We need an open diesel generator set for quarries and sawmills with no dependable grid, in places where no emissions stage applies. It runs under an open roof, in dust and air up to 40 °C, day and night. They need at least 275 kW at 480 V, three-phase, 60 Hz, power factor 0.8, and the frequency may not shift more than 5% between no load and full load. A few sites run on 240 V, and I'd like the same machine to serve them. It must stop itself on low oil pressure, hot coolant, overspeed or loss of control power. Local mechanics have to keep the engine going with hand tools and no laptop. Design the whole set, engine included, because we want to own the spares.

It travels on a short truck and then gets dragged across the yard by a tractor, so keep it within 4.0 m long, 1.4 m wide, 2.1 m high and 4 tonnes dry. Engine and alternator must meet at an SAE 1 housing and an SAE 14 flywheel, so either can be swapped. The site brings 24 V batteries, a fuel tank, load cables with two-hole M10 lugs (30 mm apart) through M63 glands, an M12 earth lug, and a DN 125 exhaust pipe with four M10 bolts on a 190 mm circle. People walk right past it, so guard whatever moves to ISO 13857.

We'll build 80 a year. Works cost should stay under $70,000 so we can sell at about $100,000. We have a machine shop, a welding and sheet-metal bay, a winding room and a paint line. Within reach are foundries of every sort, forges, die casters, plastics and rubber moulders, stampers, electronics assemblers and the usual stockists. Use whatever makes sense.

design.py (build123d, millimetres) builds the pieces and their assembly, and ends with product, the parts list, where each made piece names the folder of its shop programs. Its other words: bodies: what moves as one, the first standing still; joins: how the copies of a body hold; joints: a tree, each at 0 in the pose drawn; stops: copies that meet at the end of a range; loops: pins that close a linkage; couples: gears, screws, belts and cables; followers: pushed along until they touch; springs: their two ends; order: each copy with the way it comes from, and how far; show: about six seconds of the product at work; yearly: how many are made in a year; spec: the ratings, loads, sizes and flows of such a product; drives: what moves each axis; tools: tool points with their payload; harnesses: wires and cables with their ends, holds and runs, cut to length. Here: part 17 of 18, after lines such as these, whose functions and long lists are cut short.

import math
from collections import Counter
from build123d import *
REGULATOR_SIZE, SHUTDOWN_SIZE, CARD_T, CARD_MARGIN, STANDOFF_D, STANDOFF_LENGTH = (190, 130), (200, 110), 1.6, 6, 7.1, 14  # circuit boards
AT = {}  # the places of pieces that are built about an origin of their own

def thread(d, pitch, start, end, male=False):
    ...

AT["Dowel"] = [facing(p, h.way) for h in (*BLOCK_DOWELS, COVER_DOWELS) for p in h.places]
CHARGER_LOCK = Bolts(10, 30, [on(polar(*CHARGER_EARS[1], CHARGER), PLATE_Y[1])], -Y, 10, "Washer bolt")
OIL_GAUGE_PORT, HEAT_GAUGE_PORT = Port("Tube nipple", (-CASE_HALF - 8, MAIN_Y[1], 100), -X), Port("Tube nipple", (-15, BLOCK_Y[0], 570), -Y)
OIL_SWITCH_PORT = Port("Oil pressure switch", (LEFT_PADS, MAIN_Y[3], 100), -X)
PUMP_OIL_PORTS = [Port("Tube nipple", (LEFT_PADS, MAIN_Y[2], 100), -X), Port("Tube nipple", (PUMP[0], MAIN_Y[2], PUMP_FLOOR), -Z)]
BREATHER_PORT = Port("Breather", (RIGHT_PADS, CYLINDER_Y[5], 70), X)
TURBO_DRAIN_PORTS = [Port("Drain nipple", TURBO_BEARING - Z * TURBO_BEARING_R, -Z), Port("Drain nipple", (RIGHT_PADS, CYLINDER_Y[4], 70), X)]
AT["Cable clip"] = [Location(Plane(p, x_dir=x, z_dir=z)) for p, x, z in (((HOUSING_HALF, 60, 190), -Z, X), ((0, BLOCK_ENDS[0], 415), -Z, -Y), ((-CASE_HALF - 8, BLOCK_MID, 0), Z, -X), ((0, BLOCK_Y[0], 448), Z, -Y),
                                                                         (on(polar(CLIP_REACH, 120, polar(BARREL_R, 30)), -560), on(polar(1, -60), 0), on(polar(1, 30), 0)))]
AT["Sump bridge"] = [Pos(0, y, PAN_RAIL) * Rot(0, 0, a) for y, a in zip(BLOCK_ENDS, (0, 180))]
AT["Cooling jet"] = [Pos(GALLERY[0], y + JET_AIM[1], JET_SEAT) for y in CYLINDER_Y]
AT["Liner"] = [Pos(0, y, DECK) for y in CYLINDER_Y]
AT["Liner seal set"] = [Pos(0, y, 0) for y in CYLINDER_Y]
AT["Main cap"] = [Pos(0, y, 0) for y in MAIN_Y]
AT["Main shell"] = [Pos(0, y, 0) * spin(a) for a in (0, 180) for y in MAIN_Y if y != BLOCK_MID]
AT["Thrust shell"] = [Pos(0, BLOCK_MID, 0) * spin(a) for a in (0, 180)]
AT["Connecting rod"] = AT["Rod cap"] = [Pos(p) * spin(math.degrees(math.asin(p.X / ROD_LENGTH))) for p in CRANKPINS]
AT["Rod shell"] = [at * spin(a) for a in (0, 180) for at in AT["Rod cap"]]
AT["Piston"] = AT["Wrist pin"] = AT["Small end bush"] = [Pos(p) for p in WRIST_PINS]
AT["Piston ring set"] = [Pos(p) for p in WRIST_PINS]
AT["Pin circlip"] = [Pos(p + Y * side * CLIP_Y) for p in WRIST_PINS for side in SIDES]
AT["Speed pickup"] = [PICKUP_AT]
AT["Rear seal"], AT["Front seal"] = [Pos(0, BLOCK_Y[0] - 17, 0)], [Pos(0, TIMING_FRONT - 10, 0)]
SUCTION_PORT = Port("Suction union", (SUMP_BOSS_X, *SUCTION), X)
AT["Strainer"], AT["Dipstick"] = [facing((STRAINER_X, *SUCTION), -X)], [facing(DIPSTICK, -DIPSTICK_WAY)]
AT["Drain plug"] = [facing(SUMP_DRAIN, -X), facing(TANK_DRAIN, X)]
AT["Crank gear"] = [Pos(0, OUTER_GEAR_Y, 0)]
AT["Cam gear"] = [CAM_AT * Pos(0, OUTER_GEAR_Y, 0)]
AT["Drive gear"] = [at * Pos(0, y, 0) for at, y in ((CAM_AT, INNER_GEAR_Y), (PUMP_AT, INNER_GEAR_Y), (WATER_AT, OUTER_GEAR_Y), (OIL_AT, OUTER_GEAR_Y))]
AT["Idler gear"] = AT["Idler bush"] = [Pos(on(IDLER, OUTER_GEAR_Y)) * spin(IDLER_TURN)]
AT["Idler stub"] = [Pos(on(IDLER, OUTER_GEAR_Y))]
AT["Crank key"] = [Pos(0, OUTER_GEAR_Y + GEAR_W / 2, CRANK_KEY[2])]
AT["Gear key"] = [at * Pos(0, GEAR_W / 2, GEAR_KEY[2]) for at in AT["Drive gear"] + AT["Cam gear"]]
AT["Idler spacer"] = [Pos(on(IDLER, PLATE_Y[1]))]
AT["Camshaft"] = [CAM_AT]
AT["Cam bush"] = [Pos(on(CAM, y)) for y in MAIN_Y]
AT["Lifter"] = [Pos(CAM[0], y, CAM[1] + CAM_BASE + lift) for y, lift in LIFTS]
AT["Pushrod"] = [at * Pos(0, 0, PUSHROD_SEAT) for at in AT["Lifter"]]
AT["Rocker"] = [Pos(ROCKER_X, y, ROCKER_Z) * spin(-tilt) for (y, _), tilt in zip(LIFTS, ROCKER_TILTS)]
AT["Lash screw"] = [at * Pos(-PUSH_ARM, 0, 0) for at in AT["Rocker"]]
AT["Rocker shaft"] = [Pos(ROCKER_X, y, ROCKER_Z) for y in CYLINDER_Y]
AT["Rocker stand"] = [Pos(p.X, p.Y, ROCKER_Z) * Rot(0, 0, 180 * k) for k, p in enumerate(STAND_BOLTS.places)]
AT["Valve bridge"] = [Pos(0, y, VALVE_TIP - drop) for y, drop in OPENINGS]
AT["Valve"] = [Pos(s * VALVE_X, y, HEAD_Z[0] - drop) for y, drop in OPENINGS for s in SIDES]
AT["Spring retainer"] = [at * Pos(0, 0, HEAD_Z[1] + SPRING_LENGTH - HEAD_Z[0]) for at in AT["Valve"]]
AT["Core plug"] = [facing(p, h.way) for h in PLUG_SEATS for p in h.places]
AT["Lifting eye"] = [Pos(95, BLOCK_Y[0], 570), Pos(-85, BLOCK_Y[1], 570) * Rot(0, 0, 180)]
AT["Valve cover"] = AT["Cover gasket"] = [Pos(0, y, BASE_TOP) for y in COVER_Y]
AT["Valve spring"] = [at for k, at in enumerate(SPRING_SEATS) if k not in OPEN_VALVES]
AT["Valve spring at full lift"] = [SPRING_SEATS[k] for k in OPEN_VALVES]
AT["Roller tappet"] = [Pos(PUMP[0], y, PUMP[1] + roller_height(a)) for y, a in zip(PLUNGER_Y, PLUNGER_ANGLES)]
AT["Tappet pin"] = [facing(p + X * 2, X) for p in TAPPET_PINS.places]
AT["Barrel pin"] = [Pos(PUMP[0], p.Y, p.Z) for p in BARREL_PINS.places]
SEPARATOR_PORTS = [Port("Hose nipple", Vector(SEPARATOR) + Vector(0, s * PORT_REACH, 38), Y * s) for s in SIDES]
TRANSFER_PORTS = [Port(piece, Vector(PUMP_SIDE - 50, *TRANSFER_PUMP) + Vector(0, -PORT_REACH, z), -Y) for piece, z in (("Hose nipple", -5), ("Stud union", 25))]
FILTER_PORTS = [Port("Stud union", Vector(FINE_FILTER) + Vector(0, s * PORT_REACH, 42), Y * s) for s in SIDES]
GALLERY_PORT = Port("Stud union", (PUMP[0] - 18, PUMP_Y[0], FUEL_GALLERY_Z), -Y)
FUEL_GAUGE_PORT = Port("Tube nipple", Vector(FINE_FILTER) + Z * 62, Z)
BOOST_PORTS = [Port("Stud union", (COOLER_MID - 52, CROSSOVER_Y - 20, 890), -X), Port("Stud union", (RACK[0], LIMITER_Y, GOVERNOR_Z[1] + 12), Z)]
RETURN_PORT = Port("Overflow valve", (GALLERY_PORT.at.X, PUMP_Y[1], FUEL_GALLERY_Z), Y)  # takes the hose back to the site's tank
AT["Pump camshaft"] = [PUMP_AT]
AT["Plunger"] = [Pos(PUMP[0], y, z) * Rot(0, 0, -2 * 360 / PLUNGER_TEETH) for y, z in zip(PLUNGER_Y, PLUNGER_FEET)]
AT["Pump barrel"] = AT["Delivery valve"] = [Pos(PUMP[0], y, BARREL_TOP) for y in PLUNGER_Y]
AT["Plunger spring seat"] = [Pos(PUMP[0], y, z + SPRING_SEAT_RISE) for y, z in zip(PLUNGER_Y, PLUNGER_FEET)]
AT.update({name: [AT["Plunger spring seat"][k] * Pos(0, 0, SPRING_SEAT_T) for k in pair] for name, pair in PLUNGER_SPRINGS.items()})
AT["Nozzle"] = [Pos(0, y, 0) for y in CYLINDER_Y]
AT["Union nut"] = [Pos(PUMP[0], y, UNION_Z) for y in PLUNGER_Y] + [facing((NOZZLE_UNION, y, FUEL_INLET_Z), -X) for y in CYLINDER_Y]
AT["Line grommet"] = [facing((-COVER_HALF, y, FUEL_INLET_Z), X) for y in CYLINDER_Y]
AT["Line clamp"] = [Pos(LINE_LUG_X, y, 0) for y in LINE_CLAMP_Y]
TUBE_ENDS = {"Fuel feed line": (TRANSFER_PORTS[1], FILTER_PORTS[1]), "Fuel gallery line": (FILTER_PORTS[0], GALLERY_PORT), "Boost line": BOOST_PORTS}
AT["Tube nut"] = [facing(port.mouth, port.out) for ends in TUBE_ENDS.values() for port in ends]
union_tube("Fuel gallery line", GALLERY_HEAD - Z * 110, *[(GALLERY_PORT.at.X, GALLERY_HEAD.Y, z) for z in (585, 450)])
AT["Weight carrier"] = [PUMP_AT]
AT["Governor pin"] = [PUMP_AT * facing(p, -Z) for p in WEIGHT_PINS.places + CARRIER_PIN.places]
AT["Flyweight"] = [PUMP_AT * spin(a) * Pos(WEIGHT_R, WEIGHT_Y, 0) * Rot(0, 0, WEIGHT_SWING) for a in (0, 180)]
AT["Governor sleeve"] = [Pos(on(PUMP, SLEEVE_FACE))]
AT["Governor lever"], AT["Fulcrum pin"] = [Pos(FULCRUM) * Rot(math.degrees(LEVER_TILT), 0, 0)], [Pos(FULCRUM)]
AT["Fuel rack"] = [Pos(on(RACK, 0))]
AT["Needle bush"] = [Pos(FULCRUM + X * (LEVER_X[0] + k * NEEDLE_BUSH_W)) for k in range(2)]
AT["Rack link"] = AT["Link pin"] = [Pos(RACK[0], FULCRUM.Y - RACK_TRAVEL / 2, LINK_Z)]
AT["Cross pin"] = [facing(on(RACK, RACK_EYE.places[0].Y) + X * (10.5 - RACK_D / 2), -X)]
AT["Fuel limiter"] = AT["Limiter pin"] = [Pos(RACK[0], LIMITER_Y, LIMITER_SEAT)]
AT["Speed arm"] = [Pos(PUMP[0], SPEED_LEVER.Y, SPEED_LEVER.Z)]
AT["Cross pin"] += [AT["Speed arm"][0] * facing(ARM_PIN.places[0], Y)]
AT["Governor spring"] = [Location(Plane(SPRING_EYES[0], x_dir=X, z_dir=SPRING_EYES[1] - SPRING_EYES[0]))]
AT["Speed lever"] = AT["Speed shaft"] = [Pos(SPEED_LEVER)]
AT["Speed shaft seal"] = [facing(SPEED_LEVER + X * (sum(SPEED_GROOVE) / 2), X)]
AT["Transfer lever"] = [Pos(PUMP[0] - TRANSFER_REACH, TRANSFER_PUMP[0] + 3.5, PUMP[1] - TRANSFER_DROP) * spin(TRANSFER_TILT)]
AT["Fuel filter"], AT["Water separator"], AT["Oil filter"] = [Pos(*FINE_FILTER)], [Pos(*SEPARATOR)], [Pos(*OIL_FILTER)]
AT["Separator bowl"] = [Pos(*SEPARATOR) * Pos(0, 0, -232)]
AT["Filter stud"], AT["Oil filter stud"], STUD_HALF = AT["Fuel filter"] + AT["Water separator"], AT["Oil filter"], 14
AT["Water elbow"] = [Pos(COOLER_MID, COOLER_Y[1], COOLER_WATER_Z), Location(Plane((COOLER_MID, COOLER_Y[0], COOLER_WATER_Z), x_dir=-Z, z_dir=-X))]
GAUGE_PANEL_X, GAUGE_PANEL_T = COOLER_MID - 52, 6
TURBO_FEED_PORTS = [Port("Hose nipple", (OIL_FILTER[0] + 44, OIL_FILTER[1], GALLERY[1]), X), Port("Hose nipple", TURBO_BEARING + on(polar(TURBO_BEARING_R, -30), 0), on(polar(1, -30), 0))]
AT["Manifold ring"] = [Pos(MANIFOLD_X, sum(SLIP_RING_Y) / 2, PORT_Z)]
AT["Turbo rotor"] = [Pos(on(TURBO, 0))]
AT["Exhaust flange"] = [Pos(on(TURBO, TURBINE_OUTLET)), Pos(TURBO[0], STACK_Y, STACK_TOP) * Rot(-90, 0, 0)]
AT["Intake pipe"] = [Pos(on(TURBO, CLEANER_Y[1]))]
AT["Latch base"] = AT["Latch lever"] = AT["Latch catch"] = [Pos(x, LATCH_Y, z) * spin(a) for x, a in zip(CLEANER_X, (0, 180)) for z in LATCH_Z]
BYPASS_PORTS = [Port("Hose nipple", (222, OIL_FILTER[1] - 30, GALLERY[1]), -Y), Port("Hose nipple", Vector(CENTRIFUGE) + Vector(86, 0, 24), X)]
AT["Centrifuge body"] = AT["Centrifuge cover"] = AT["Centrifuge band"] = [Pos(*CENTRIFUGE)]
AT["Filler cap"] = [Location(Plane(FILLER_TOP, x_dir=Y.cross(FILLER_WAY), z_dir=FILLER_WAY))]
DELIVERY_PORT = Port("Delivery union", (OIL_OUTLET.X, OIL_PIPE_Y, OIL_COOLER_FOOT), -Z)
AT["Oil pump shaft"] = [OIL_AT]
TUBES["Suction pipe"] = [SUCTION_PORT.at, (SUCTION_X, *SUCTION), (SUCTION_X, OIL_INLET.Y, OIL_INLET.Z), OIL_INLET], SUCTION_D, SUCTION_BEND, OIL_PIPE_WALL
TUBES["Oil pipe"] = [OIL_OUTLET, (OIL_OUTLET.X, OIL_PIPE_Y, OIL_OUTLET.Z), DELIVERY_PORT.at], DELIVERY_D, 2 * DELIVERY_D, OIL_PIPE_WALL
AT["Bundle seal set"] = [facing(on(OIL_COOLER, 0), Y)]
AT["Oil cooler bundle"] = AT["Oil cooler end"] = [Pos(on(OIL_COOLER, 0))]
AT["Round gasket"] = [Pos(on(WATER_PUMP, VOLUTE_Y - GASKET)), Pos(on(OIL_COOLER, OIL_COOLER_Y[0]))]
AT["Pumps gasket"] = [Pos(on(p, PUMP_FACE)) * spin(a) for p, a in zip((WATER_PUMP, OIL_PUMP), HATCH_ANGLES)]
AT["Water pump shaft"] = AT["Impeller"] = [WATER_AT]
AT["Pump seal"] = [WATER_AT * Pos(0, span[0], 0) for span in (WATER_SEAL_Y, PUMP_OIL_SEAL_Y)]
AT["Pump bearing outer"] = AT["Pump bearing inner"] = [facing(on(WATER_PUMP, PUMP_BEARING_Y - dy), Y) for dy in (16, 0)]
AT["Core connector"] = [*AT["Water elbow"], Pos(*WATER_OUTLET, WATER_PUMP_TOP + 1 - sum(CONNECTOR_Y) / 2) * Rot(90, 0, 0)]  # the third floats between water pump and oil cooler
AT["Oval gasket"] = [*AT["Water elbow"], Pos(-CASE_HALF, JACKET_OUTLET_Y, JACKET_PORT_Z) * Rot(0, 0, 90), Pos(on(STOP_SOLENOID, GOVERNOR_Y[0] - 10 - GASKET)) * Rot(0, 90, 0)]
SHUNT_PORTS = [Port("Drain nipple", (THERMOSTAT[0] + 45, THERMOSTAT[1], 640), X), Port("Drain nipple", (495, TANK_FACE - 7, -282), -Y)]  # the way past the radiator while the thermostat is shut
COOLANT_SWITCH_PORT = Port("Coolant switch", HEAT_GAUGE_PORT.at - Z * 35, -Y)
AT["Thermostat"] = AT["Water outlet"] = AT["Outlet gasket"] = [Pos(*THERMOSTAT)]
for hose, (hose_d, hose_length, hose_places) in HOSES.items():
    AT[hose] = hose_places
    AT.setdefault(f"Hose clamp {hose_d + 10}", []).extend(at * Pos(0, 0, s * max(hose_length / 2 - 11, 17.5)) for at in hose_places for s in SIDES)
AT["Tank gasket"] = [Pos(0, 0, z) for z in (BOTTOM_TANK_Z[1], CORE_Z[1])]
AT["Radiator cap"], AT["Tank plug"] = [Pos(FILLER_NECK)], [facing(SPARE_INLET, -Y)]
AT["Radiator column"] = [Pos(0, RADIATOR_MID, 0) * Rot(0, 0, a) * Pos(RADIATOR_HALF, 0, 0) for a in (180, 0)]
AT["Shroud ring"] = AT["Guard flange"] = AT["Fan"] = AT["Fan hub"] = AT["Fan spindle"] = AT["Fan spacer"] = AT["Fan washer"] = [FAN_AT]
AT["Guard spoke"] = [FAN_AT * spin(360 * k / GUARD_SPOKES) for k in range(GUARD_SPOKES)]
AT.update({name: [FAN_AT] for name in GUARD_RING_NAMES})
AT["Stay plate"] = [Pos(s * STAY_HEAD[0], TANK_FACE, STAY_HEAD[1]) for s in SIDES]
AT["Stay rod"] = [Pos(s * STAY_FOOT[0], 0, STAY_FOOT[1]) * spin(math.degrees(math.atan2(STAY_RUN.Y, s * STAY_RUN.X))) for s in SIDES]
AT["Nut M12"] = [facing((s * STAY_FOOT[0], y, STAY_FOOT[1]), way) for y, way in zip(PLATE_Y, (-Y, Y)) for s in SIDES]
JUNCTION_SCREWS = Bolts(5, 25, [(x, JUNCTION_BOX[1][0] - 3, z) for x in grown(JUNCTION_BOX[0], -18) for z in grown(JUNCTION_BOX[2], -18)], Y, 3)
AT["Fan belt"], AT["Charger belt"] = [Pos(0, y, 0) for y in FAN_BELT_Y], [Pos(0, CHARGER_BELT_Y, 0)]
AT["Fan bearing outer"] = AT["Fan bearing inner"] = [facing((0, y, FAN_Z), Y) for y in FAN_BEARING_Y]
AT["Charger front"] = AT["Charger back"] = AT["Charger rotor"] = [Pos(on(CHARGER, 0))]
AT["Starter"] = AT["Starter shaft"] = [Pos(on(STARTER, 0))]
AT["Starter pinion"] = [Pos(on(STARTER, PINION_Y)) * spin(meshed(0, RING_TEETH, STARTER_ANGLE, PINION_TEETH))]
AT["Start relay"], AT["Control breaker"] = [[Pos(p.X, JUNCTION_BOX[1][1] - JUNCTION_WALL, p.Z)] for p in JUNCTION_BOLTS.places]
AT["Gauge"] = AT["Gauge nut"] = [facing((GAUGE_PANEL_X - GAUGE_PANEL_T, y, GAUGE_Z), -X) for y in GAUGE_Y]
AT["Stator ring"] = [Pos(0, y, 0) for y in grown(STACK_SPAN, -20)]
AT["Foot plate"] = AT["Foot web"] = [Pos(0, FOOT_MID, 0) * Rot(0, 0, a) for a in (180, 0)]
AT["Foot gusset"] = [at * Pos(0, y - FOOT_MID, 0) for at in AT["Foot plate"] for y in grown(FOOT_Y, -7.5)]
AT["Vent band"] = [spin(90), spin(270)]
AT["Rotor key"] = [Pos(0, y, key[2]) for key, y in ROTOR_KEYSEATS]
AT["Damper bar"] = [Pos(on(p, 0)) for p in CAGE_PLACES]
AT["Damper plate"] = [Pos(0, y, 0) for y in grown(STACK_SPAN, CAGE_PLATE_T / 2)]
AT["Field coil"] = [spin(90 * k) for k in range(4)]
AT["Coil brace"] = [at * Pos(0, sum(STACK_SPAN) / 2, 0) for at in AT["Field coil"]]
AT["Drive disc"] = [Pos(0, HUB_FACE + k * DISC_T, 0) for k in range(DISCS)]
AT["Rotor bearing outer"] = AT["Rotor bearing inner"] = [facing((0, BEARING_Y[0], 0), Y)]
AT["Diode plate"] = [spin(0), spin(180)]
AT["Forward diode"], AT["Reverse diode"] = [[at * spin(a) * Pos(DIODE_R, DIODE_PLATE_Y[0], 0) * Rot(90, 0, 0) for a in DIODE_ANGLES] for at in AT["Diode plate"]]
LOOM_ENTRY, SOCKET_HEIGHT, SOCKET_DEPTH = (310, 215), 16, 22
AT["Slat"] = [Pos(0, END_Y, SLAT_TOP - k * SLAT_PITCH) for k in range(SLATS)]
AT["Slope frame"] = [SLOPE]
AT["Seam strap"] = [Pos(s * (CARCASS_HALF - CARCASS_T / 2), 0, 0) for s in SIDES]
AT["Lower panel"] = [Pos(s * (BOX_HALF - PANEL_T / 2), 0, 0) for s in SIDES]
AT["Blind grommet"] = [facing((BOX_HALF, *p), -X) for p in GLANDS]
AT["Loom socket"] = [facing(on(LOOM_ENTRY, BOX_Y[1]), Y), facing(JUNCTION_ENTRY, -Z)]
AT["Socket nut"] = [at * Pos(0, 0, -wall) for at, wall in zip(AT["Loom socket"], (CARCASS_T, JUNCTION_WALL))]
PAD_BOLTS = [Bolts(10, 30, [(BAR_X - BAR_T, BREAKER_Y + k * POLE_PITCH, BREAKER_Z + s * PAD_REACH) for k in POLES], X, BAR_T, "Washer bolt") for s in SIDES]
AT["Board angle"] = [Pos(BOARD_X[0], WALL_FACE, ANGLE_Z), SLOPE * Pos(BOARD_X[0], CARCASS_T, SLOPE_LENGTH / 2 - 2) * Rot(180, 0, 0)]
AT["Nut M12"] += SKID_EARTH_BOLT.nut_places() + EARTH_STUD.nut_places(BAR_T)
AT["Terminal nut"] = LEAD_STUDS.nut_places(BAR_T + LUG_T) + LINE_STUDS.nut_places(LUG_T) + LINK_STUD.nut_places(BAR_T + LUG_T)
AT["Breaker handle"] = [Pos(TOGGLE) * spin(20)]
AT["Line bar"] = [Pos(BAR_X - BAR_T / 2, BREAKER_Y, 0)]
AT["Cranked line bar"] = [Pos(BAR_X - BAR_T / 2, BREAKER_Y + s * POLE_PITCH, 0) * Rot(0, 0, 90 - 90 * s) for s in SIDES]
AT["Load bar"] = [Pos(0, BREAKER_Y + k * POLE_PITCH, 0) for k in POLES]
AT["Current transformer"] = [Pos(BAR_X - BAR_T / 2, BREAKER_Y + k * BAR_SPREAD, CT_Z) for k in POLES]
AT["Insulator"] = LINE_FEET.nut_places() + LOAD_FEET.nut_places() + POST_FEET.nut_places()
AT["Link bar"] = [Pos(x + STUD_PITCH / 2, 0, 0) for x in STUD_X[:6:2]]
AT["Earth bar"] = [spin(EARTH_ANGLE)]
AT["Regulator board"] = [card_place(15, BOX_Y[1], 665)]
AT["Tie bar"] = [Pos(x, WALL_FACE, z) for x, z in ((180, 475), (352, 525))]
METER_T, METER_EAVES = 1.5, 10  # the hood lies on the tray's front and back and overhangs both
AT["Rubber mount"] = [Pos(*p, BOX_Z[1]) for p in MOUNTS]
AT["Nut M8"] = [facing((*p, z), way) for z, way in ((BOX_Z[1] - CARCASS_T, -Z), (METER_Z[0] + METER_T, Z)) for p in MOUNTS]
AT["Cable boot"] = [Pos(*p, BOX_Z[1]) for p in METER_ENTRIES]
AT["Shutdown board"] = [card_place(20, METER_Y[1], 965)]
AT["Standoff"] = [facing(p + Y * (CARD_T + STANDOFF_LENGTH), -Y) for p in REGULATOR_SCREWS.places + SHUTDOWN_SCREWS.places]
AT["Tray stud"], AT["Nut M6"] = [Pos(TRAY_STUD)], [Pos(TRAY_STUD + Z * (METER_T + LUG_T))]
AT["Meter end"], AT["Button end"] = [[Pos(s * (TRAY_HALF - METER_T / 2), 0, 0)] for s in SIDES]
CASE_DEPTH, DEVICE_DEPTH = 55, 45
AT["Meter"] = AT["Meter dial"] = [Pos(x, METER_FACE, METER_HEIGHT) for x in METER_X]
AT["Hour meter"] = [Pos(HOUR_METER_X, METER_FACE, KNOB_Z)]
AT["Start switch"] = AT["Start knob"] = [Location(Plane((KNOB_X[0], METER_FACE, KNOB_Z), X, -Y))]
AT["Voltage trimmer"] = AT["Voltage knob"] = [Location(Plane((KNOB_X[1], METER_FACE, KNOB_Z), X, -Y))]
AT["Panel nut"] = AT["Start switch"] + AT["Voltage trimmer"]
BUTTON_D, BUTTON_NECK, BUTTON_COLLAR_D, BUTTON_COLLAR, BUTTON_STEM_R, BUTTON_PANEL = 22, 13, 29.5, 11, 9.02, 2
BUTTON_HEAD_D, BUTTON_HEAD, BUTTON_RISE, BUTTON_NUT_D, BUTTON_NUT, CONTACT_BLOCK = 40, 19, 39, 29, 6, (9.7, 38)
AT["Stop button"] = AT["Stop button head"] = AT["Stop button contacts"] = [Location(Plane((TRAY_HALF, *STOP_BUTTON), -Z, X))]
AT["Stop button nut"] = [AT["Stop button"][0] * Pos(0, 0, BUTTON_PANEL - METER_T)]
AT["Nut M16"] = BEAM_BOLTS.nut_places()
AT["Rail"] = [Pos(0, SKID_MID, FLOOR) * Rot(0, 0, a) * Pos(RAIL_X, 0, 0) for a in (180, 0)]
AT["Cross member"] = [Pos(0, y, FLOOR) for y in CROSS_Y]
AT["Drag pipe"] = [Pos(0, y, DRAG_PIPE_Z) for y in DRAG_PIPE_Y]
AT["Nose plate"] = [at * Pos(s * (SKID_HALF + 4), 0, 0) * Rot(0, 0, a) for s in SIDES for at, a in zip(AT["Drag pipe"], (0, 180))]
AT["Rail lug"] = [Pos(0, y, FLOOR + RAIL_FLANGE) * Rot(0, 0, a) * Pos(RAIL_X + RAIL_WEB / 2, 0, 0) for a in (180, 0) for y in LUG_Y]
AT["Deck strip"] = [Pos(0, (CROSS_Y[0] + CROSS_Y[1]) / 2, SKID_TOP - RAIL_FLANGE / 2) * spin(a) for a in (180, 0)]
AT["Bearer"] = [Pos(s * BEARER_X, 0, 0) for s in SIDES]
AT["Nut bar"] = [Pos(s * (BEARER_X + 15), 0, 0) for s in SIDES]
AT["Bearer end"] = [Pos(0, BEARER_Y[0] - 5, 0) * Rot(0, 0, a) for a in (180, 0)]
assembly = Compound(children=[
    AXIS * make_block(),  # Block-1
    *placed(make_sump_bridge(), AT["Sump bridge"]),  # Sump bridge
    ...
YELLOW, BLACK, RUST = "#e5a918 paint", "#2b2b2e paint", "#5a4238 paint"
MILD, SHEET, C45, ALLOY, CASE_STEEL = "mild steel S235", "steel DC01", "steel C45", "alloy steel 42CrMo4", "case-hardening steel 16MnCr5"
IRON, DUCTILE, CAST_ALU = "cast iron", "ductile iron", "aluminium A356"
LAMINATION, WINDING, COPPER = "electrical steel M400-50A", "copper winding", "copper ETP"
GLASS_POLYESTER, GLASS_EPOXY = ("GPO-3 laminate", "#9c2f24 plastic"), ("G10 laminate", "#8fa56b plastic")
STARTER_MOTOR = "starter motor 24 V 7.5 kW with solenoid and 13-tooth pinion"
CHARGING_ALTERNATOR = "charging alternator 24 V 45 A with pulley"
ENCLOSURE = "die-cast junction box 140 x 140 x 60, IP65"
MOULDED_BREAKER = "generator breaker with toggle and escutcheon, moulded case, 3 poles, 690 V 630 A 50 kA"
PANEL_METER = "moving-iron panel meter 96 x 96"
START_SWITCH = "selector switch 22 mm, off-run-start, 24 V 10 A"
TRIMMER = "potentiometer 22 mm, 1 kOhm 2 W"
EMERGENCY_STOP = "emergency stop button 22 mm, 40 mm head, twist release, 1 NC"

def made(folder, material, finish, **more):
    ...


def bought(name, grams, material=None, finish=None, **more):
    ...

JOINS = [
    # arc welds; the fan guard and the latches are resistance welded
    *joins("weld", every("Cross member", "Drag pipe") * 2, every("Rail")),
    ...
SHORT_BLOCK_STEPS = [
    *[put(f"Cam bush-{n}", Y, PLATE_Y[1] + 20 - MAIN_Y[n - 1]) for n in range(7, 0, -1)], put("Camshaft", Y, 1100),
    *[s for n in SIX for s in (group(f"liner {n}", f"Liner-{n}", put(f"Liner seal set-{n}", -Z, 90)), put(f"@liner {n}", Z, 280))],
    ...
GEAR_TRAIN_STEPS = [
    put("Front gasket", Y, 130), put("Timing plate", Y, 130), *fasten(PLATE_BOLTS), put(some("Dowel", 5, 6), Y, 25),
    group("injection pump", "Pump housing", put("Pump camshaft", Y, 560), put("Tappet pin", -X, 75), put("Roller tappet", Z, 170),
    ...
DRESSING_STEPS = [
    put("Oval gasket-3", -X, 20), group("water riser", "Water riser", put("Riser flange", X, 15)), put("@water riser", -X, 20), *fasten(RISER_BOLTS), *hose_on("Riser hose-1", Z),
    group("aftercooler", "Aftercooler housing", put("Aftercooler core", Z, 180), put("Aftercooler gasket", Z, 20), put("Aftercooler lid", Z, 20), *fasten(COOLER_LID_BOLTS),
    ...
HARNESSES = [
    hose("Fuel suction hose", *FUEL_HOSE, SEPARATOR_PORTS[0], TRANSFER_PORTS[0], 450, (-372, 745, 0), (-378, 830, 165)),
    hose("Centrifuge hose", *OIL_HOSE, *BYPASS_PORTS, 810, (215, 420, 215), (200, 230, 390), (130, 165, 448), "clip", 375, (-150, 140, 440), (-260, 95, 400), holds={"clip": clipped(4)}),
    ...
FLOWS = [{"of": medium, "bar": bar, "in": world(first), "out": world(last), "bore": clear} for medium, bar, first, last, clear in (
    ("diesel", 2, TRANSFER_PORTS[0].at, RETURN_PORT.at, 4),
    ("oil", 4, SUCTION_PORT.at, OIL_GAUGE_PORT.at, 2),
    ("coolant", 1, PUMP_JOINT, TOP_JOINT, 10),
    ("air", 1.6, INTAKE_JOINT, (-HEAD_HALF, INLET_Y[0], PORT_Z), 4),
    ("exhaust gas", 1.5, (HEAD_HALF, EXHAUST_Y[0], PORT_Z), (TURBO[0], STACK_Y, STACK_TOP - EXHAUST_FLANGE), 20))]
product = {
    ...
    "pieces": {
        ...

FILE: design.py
        "Charger front": bought(CHARGING_ALTERNATOR, 6000, "aluminium A380", "#8d9088 paint", threads=CHARGER_LOCK.threads(AT["Charger front"][0])),
        "Charger back": bought(CHARGING_ALTERNATOR, 3500, "aluminium A380", "black paint"),
        "Charger rotor": bought(CHARGING_ALTERNATOR, 1300, "steel", "steel"),
        "Starter": bought(STARTER_MOTOR, 27000, "steel", YELLOW),
        "Starter shaft": bought(STARTER_MOTOR, 480, "steel", "steel"),
        "Starter pinion": bought(STARTER_MOTOR, 380, "steel", "steel"),
        "Junction box": bought(ENCLOSURE, 600, "aluminium A380", YELLOW, threads=JUNCTION_SCREWS.threads()),
        "Junction lid": bought("lid for " + ENCLOSURE, 200, "aluminium A380", YELLOW),
        "Start relay": bought("potted relay 24 V 40 A with coil diode, bracket and leads", 45, "PA6", "black plastic"),
        "Control breaker": bought("thermal circuit breaker 24 V 15 A with bracket and leads", 30, "PA6", "black plastic"),
        "Cable clip": bought("cushioned steel cable clip 16, M6", 14, "steel", YELLOW),
        "Gauge panel": made("gauge_panel", MILD, YELLOW),
        "Gauge": bought("engine gauge 52 mm", 130, finish="blackened steel", threads=[thread(52, 1.5, (0, 0, -2), (0, 0, -45), True)]),
        "Gauge nut": bought("gauge clamp ring M52 x 1.5", 12, "PA6", "black plastic", threads=[thread(52, 1.5, (0, 0, -GAUGE_PANEL_T), (0, 0, -GAUGE_PANEL_T - 10))]),
        "Barrel": made("barrel", MILD, YELLOW),
        "Barrel flange": made("barrel_flange", MILD, YELLOW),
        "Barrel end ring": made("barrel_end_ring", MILD, YELLOW),
        "Stator ring": made("stator_ring", MILD, YELLOW),
        "Air baffle": made("air_baffle", SHEET, YELLOW),
        "Foot plate": made("foot_plate", MILD, YELLOW),
        "Foot web": made("foot_web", MILD, YELLOW),
        "Foot gusset": made("foot_gusset", MILD, YELLOW),
        "Adaptor": made("adaptor", DUCTILE, YELLOW),
        "Vent band": made("vent_band", SHEET, YELLOW),
        "Stator core": made("stator_core", LAMINATION, "steel"),
        "Stator winding": made("stator_winding", WINDING, "copper"),
        "Rotor shaft": made("rotor_shaft", C45, "steel"),
        "Rotor key": bought("parallel key DIN 6885 A 28 x 16 x 100", 330, finish="steel"),
        "Rotor core": made("rotor_core", LAMINATION, "steel"),
        "Damper bar": made("damper_bar", COPPER, "copper"),
        "Damper plate": made("damper_plate", COPPER, "copper"),
        "Field coil": made("field_coil", WINDING, "copper"),
        "Coil brace": made("coil_brace", *GLASS_EPOXY),
        "Drive hub": made("drive_hub", DUCTILE, "cast iron"),
        "Drive disc": made("drive_disc", "spring steel", "steel"),
        "Rotor fan": made("rotor_fan", CAST_ALU, "aluminium"),
        "End bracket": made("end_bracket", IRON, YELLOW),
        "Rotor bearing outer": {"bought": "BEARING 6314"},
        "Rotor bearing inner": {"bought": "BEARING 6314"},
        "Exciter field core": made("exciter_field_core", LAMINATION, "steel"),
        "Exciter field winding": made("exciter_field_winding", WINDING, "copper"),
        "Exciter armature": made("exciter_armature", LAMINATION, "steel"),
        "Exciter winding": made("exciter_winding", WINDING, "copper"),
        "Rectifier hub": made("rectifier_hub", *GLASS_EPOXY),
        "Diode plate": made("diode_plate", "aluminium 5083", "aluminium"),
        "Forward diode": bought("stud diode DO-5, 70 A 1200 V, cathode on its M6 stud", 17, "copper", "zinc steel", threads=[thread(6, 1, (0, 0, 0), (0, 0, -11), True)]),
        "Reverse diode": bought("stud diode DO-5, 70 A 1200 V, anode on its M6 stud", 17, "copper", "zinc steel", threads=[thread(6, 1, (0, 0, 0), (0, 0, -11), True)]),
        "Varistor": bought("strap varistor 275 V, 25 kA", 35, "cast epoxy", "blue plastic"),
        "Lead cleat": made("lead_cleat", *GLASS_POLYESTER),
        "Box back": made("box_back", SHEET, YELLOW),
        "Box floor": made("box_floor", SHEET, YELLOW),
        "Box roof": made("box_roof", SHEET, YELLOW),
        "Louvre frame": made("louvre_frame", SHEET, YELLOW),
        "Slat": made("slat", SHEET, YELLOW),
        "Slope frame": made("slope_frame", SHEET, YELLOW),
        "Seam strap": made("seam_strap", SHEET, YELLOW),
        "Breaker strap": made("breaker_strap", SHEET, YELLOW),
        "Lower panel": made("lower_panel", SHEET, YELLOW),
        "Breaker panel": made("breaker_panel", SHEET, YELLOW),
        "Gland panel": made("gland_panel", SHEET, YELLOW),
        "Socket nut": bought("lock nut M32 x 1.5", 6, "PA6", "black plastic", threads=[thread(32, 1.5, (0, 0, 0), (0, 0, -7))]),
        "Loom socket": bought("sealed bulkhead socket, 8 poles 25 A, M32 x 1.5", 45, "PA6", "black plastic", threads=[thread(32, 1.5, (0, 0, 0), (0, 0, -SOCKET_DEPTH), True)]),
        "Blind grommet": bought("blind rubber grommet for M63 hole", 25, "rubber EPDM", "black rubber"),
        "Slope cover": made("slope_cover", SHEET, YELLOW),
        "Nut M12": {"bought": "ISO4032 M12"},
        "Board angle": made("board_angle", MILD, YELLOW),
        "Breaker board": made("breaker_board", *GLASS_POLYESTER),
        "Breaker": bought(MOULDED_BREAKER, 5500, "BMC", "black plastic", threads=PAD_BOLTS[0].threads() + PAD_BOLTS[1].threads()),
        "Breaker handle": bought(MOULDED_BREAKER, 40, "BMC", "dark grey plastic"),
        "Line bar": made("line_bar", COPPER, "copper"),
        "Cranked line bar": made("cranked_line_bar", COPPER, "copper"),
        "Load bar": made("load_bar", COPPER, "copper"),
        "Terminal board": made("terminal_board", *GLASS_POLYESTER),
        "Link bar": made("link_bar", COPPER, "copper"),
        "Neutral bar": made("neutral_bar", COPPER, "copper"),
        "Earth bar": made("earth_bar", COPPER, "copper"),
        "Terminal nut": bought("hexagon nut M10 with captive conical washer", 15, "steel", "zinc steel", threads=[thread(10, 1.5, (0, 0, 0), (0, 0, 10.8))]),
        "Insulator": bought("busbar insulator 40 high M8", 85, "BMC", "red plastic", threads=[thread(8, 1.25, (0, 0, 0), (0, 0, 16)), thread(8, 1.25, (0, 0, 40), (0, 0, 24))]),
        "Current transformer": bought("current transformer 600/5 with bar clip, window 30.5 x 10.5", 350, "PC V0", "black plastic"),
        "Regulator board": made("regulator_board", "FR4", "green plastic"),
        "Standoff": {"bought": f"STANDOFF M4x{STANDOFF_LENGTH}"},
        "Tie bar": made("tie_bar", MILD, YELLOW),
        "Nut M8": {"bought": "ISO4032 M8"},
        "Rubber mount": bought("anti-vibration mount 30 x 25 with two M8 studs", 45, finish="black rubber", threads=[thread(8, 1.25, (0, 0, 0), (0, 0, -12), True), thread(8, 1.25, (0, 0, 25), (0, 0, 37), True)]),
        "Meter tray": made("meter_tray", SHEET, BLACK),
        "Meter end": made("meter_end", SHEET, BLACK),
        "Button end": made("button_end", SHEET, BLACK),
        "Tie rod": made("tie_rod", MILD, BLACK),
        "Meter hood": made("meter_hood", SHEET, BLACK),
        "Cable boot": bought("double-ended rubber grommet 25 x 32 for two panels", 14, "rubber EPDM", "black rubber"),
        "Tray stud": {"bought": "STUD M6x12"},
        "Nut M6": {"bought": "ISO4032 M6"},
        "Shutdown board": made("shutdown_board", "FR4", "green plastic"),
        "Stop button": bought(EMERGENCY_STOP, 14, "PA6", "yellow plastic", threads=[thread(BUTTON_D, 1.5, (0, 0, -BUTTON_NECK), (0, 0, -0.5), True)]),
        "Stop button head": bought(EMERGENCY_STOP, 14, "PA6", "red plastic"),
        "Stop button nut": bought(EMERGENCY_STOP, 4, "PA6", "grey plastic", threads=[thread(BUTTON_D, 1.5, (0, 0, -BUTTON_PANEL - BUTTON_NUT), (0, 0, -BUTTON_PANEL))]),
        "Stop button contacts": bought(EMERGENCY_STOP, 17, "PA6", "grey plastic"),
        "Meter": bought(PANEL_METER, 220, "PC V0", "dark grey plastic"),
        "Meter dial": bought(PANEL_METER, 30, "PC", "white plastic"),
        "Hour meter": bought("hour meter 96 x 56, 24 V", 120, "PC V0", "grey plastic"),
        "Start switch": bought(START_SWITCH, 60, "PA6", "black plastic", threads=[thread(22, 1, (0, 0, 0), (0, 0, -DEVICE_DEPTH), True)]),
        "Start knob": bought(START_SWITCH, 15, "PA6", "grey plastic"),
        "Voltage trimmer": bought(TRIMMER, 50, "PA6", "black plastic", threads=[thread(22, 1, (0, 0, 0), (0, 0, -DEVICE_DEPTH), True)]),
        "Voltage knob": bought(TRIMMER, 15, "PA6", "grey plastic"),
        "Panel nut": bought("panel nut M22 x 1", 4, "PA6", "black plastic", threads=[thread(22, 1, (0, 0, -METER_T), (0, 0, -8))]),
        "Nut M16": {"bought": "ISO4032 M16"},
        "Rail": made("rail", MILD, YELLOW),
        "Cross member": made("cross_member", MILD, YELLOW),
        "Drag pipe": made("drag_pipe", MILD, YELLOW),
        "Nose plate": made("nose_plate", MILD, YELLOW),
        "Rail lug": made("rail_lug", MILD, YELLOW),
        "Deck strip": made("deck_strip", MILD, YELLOW),
        "Bearer": made("bearer", MILD, YELLOW),
        "Nut bar": made("nut_bar", MILD, YELLOW),
        "Bearer end": made("bearer_end", MILD, YELLOW),
        "Left front bearer": made("left_front_bearer", MILD, YELLOW),
        "Right front bearer": made("right_front_bearer", MILD, YELLOW),
        "Front beam": made("front_beam", MILD, YELLOW),
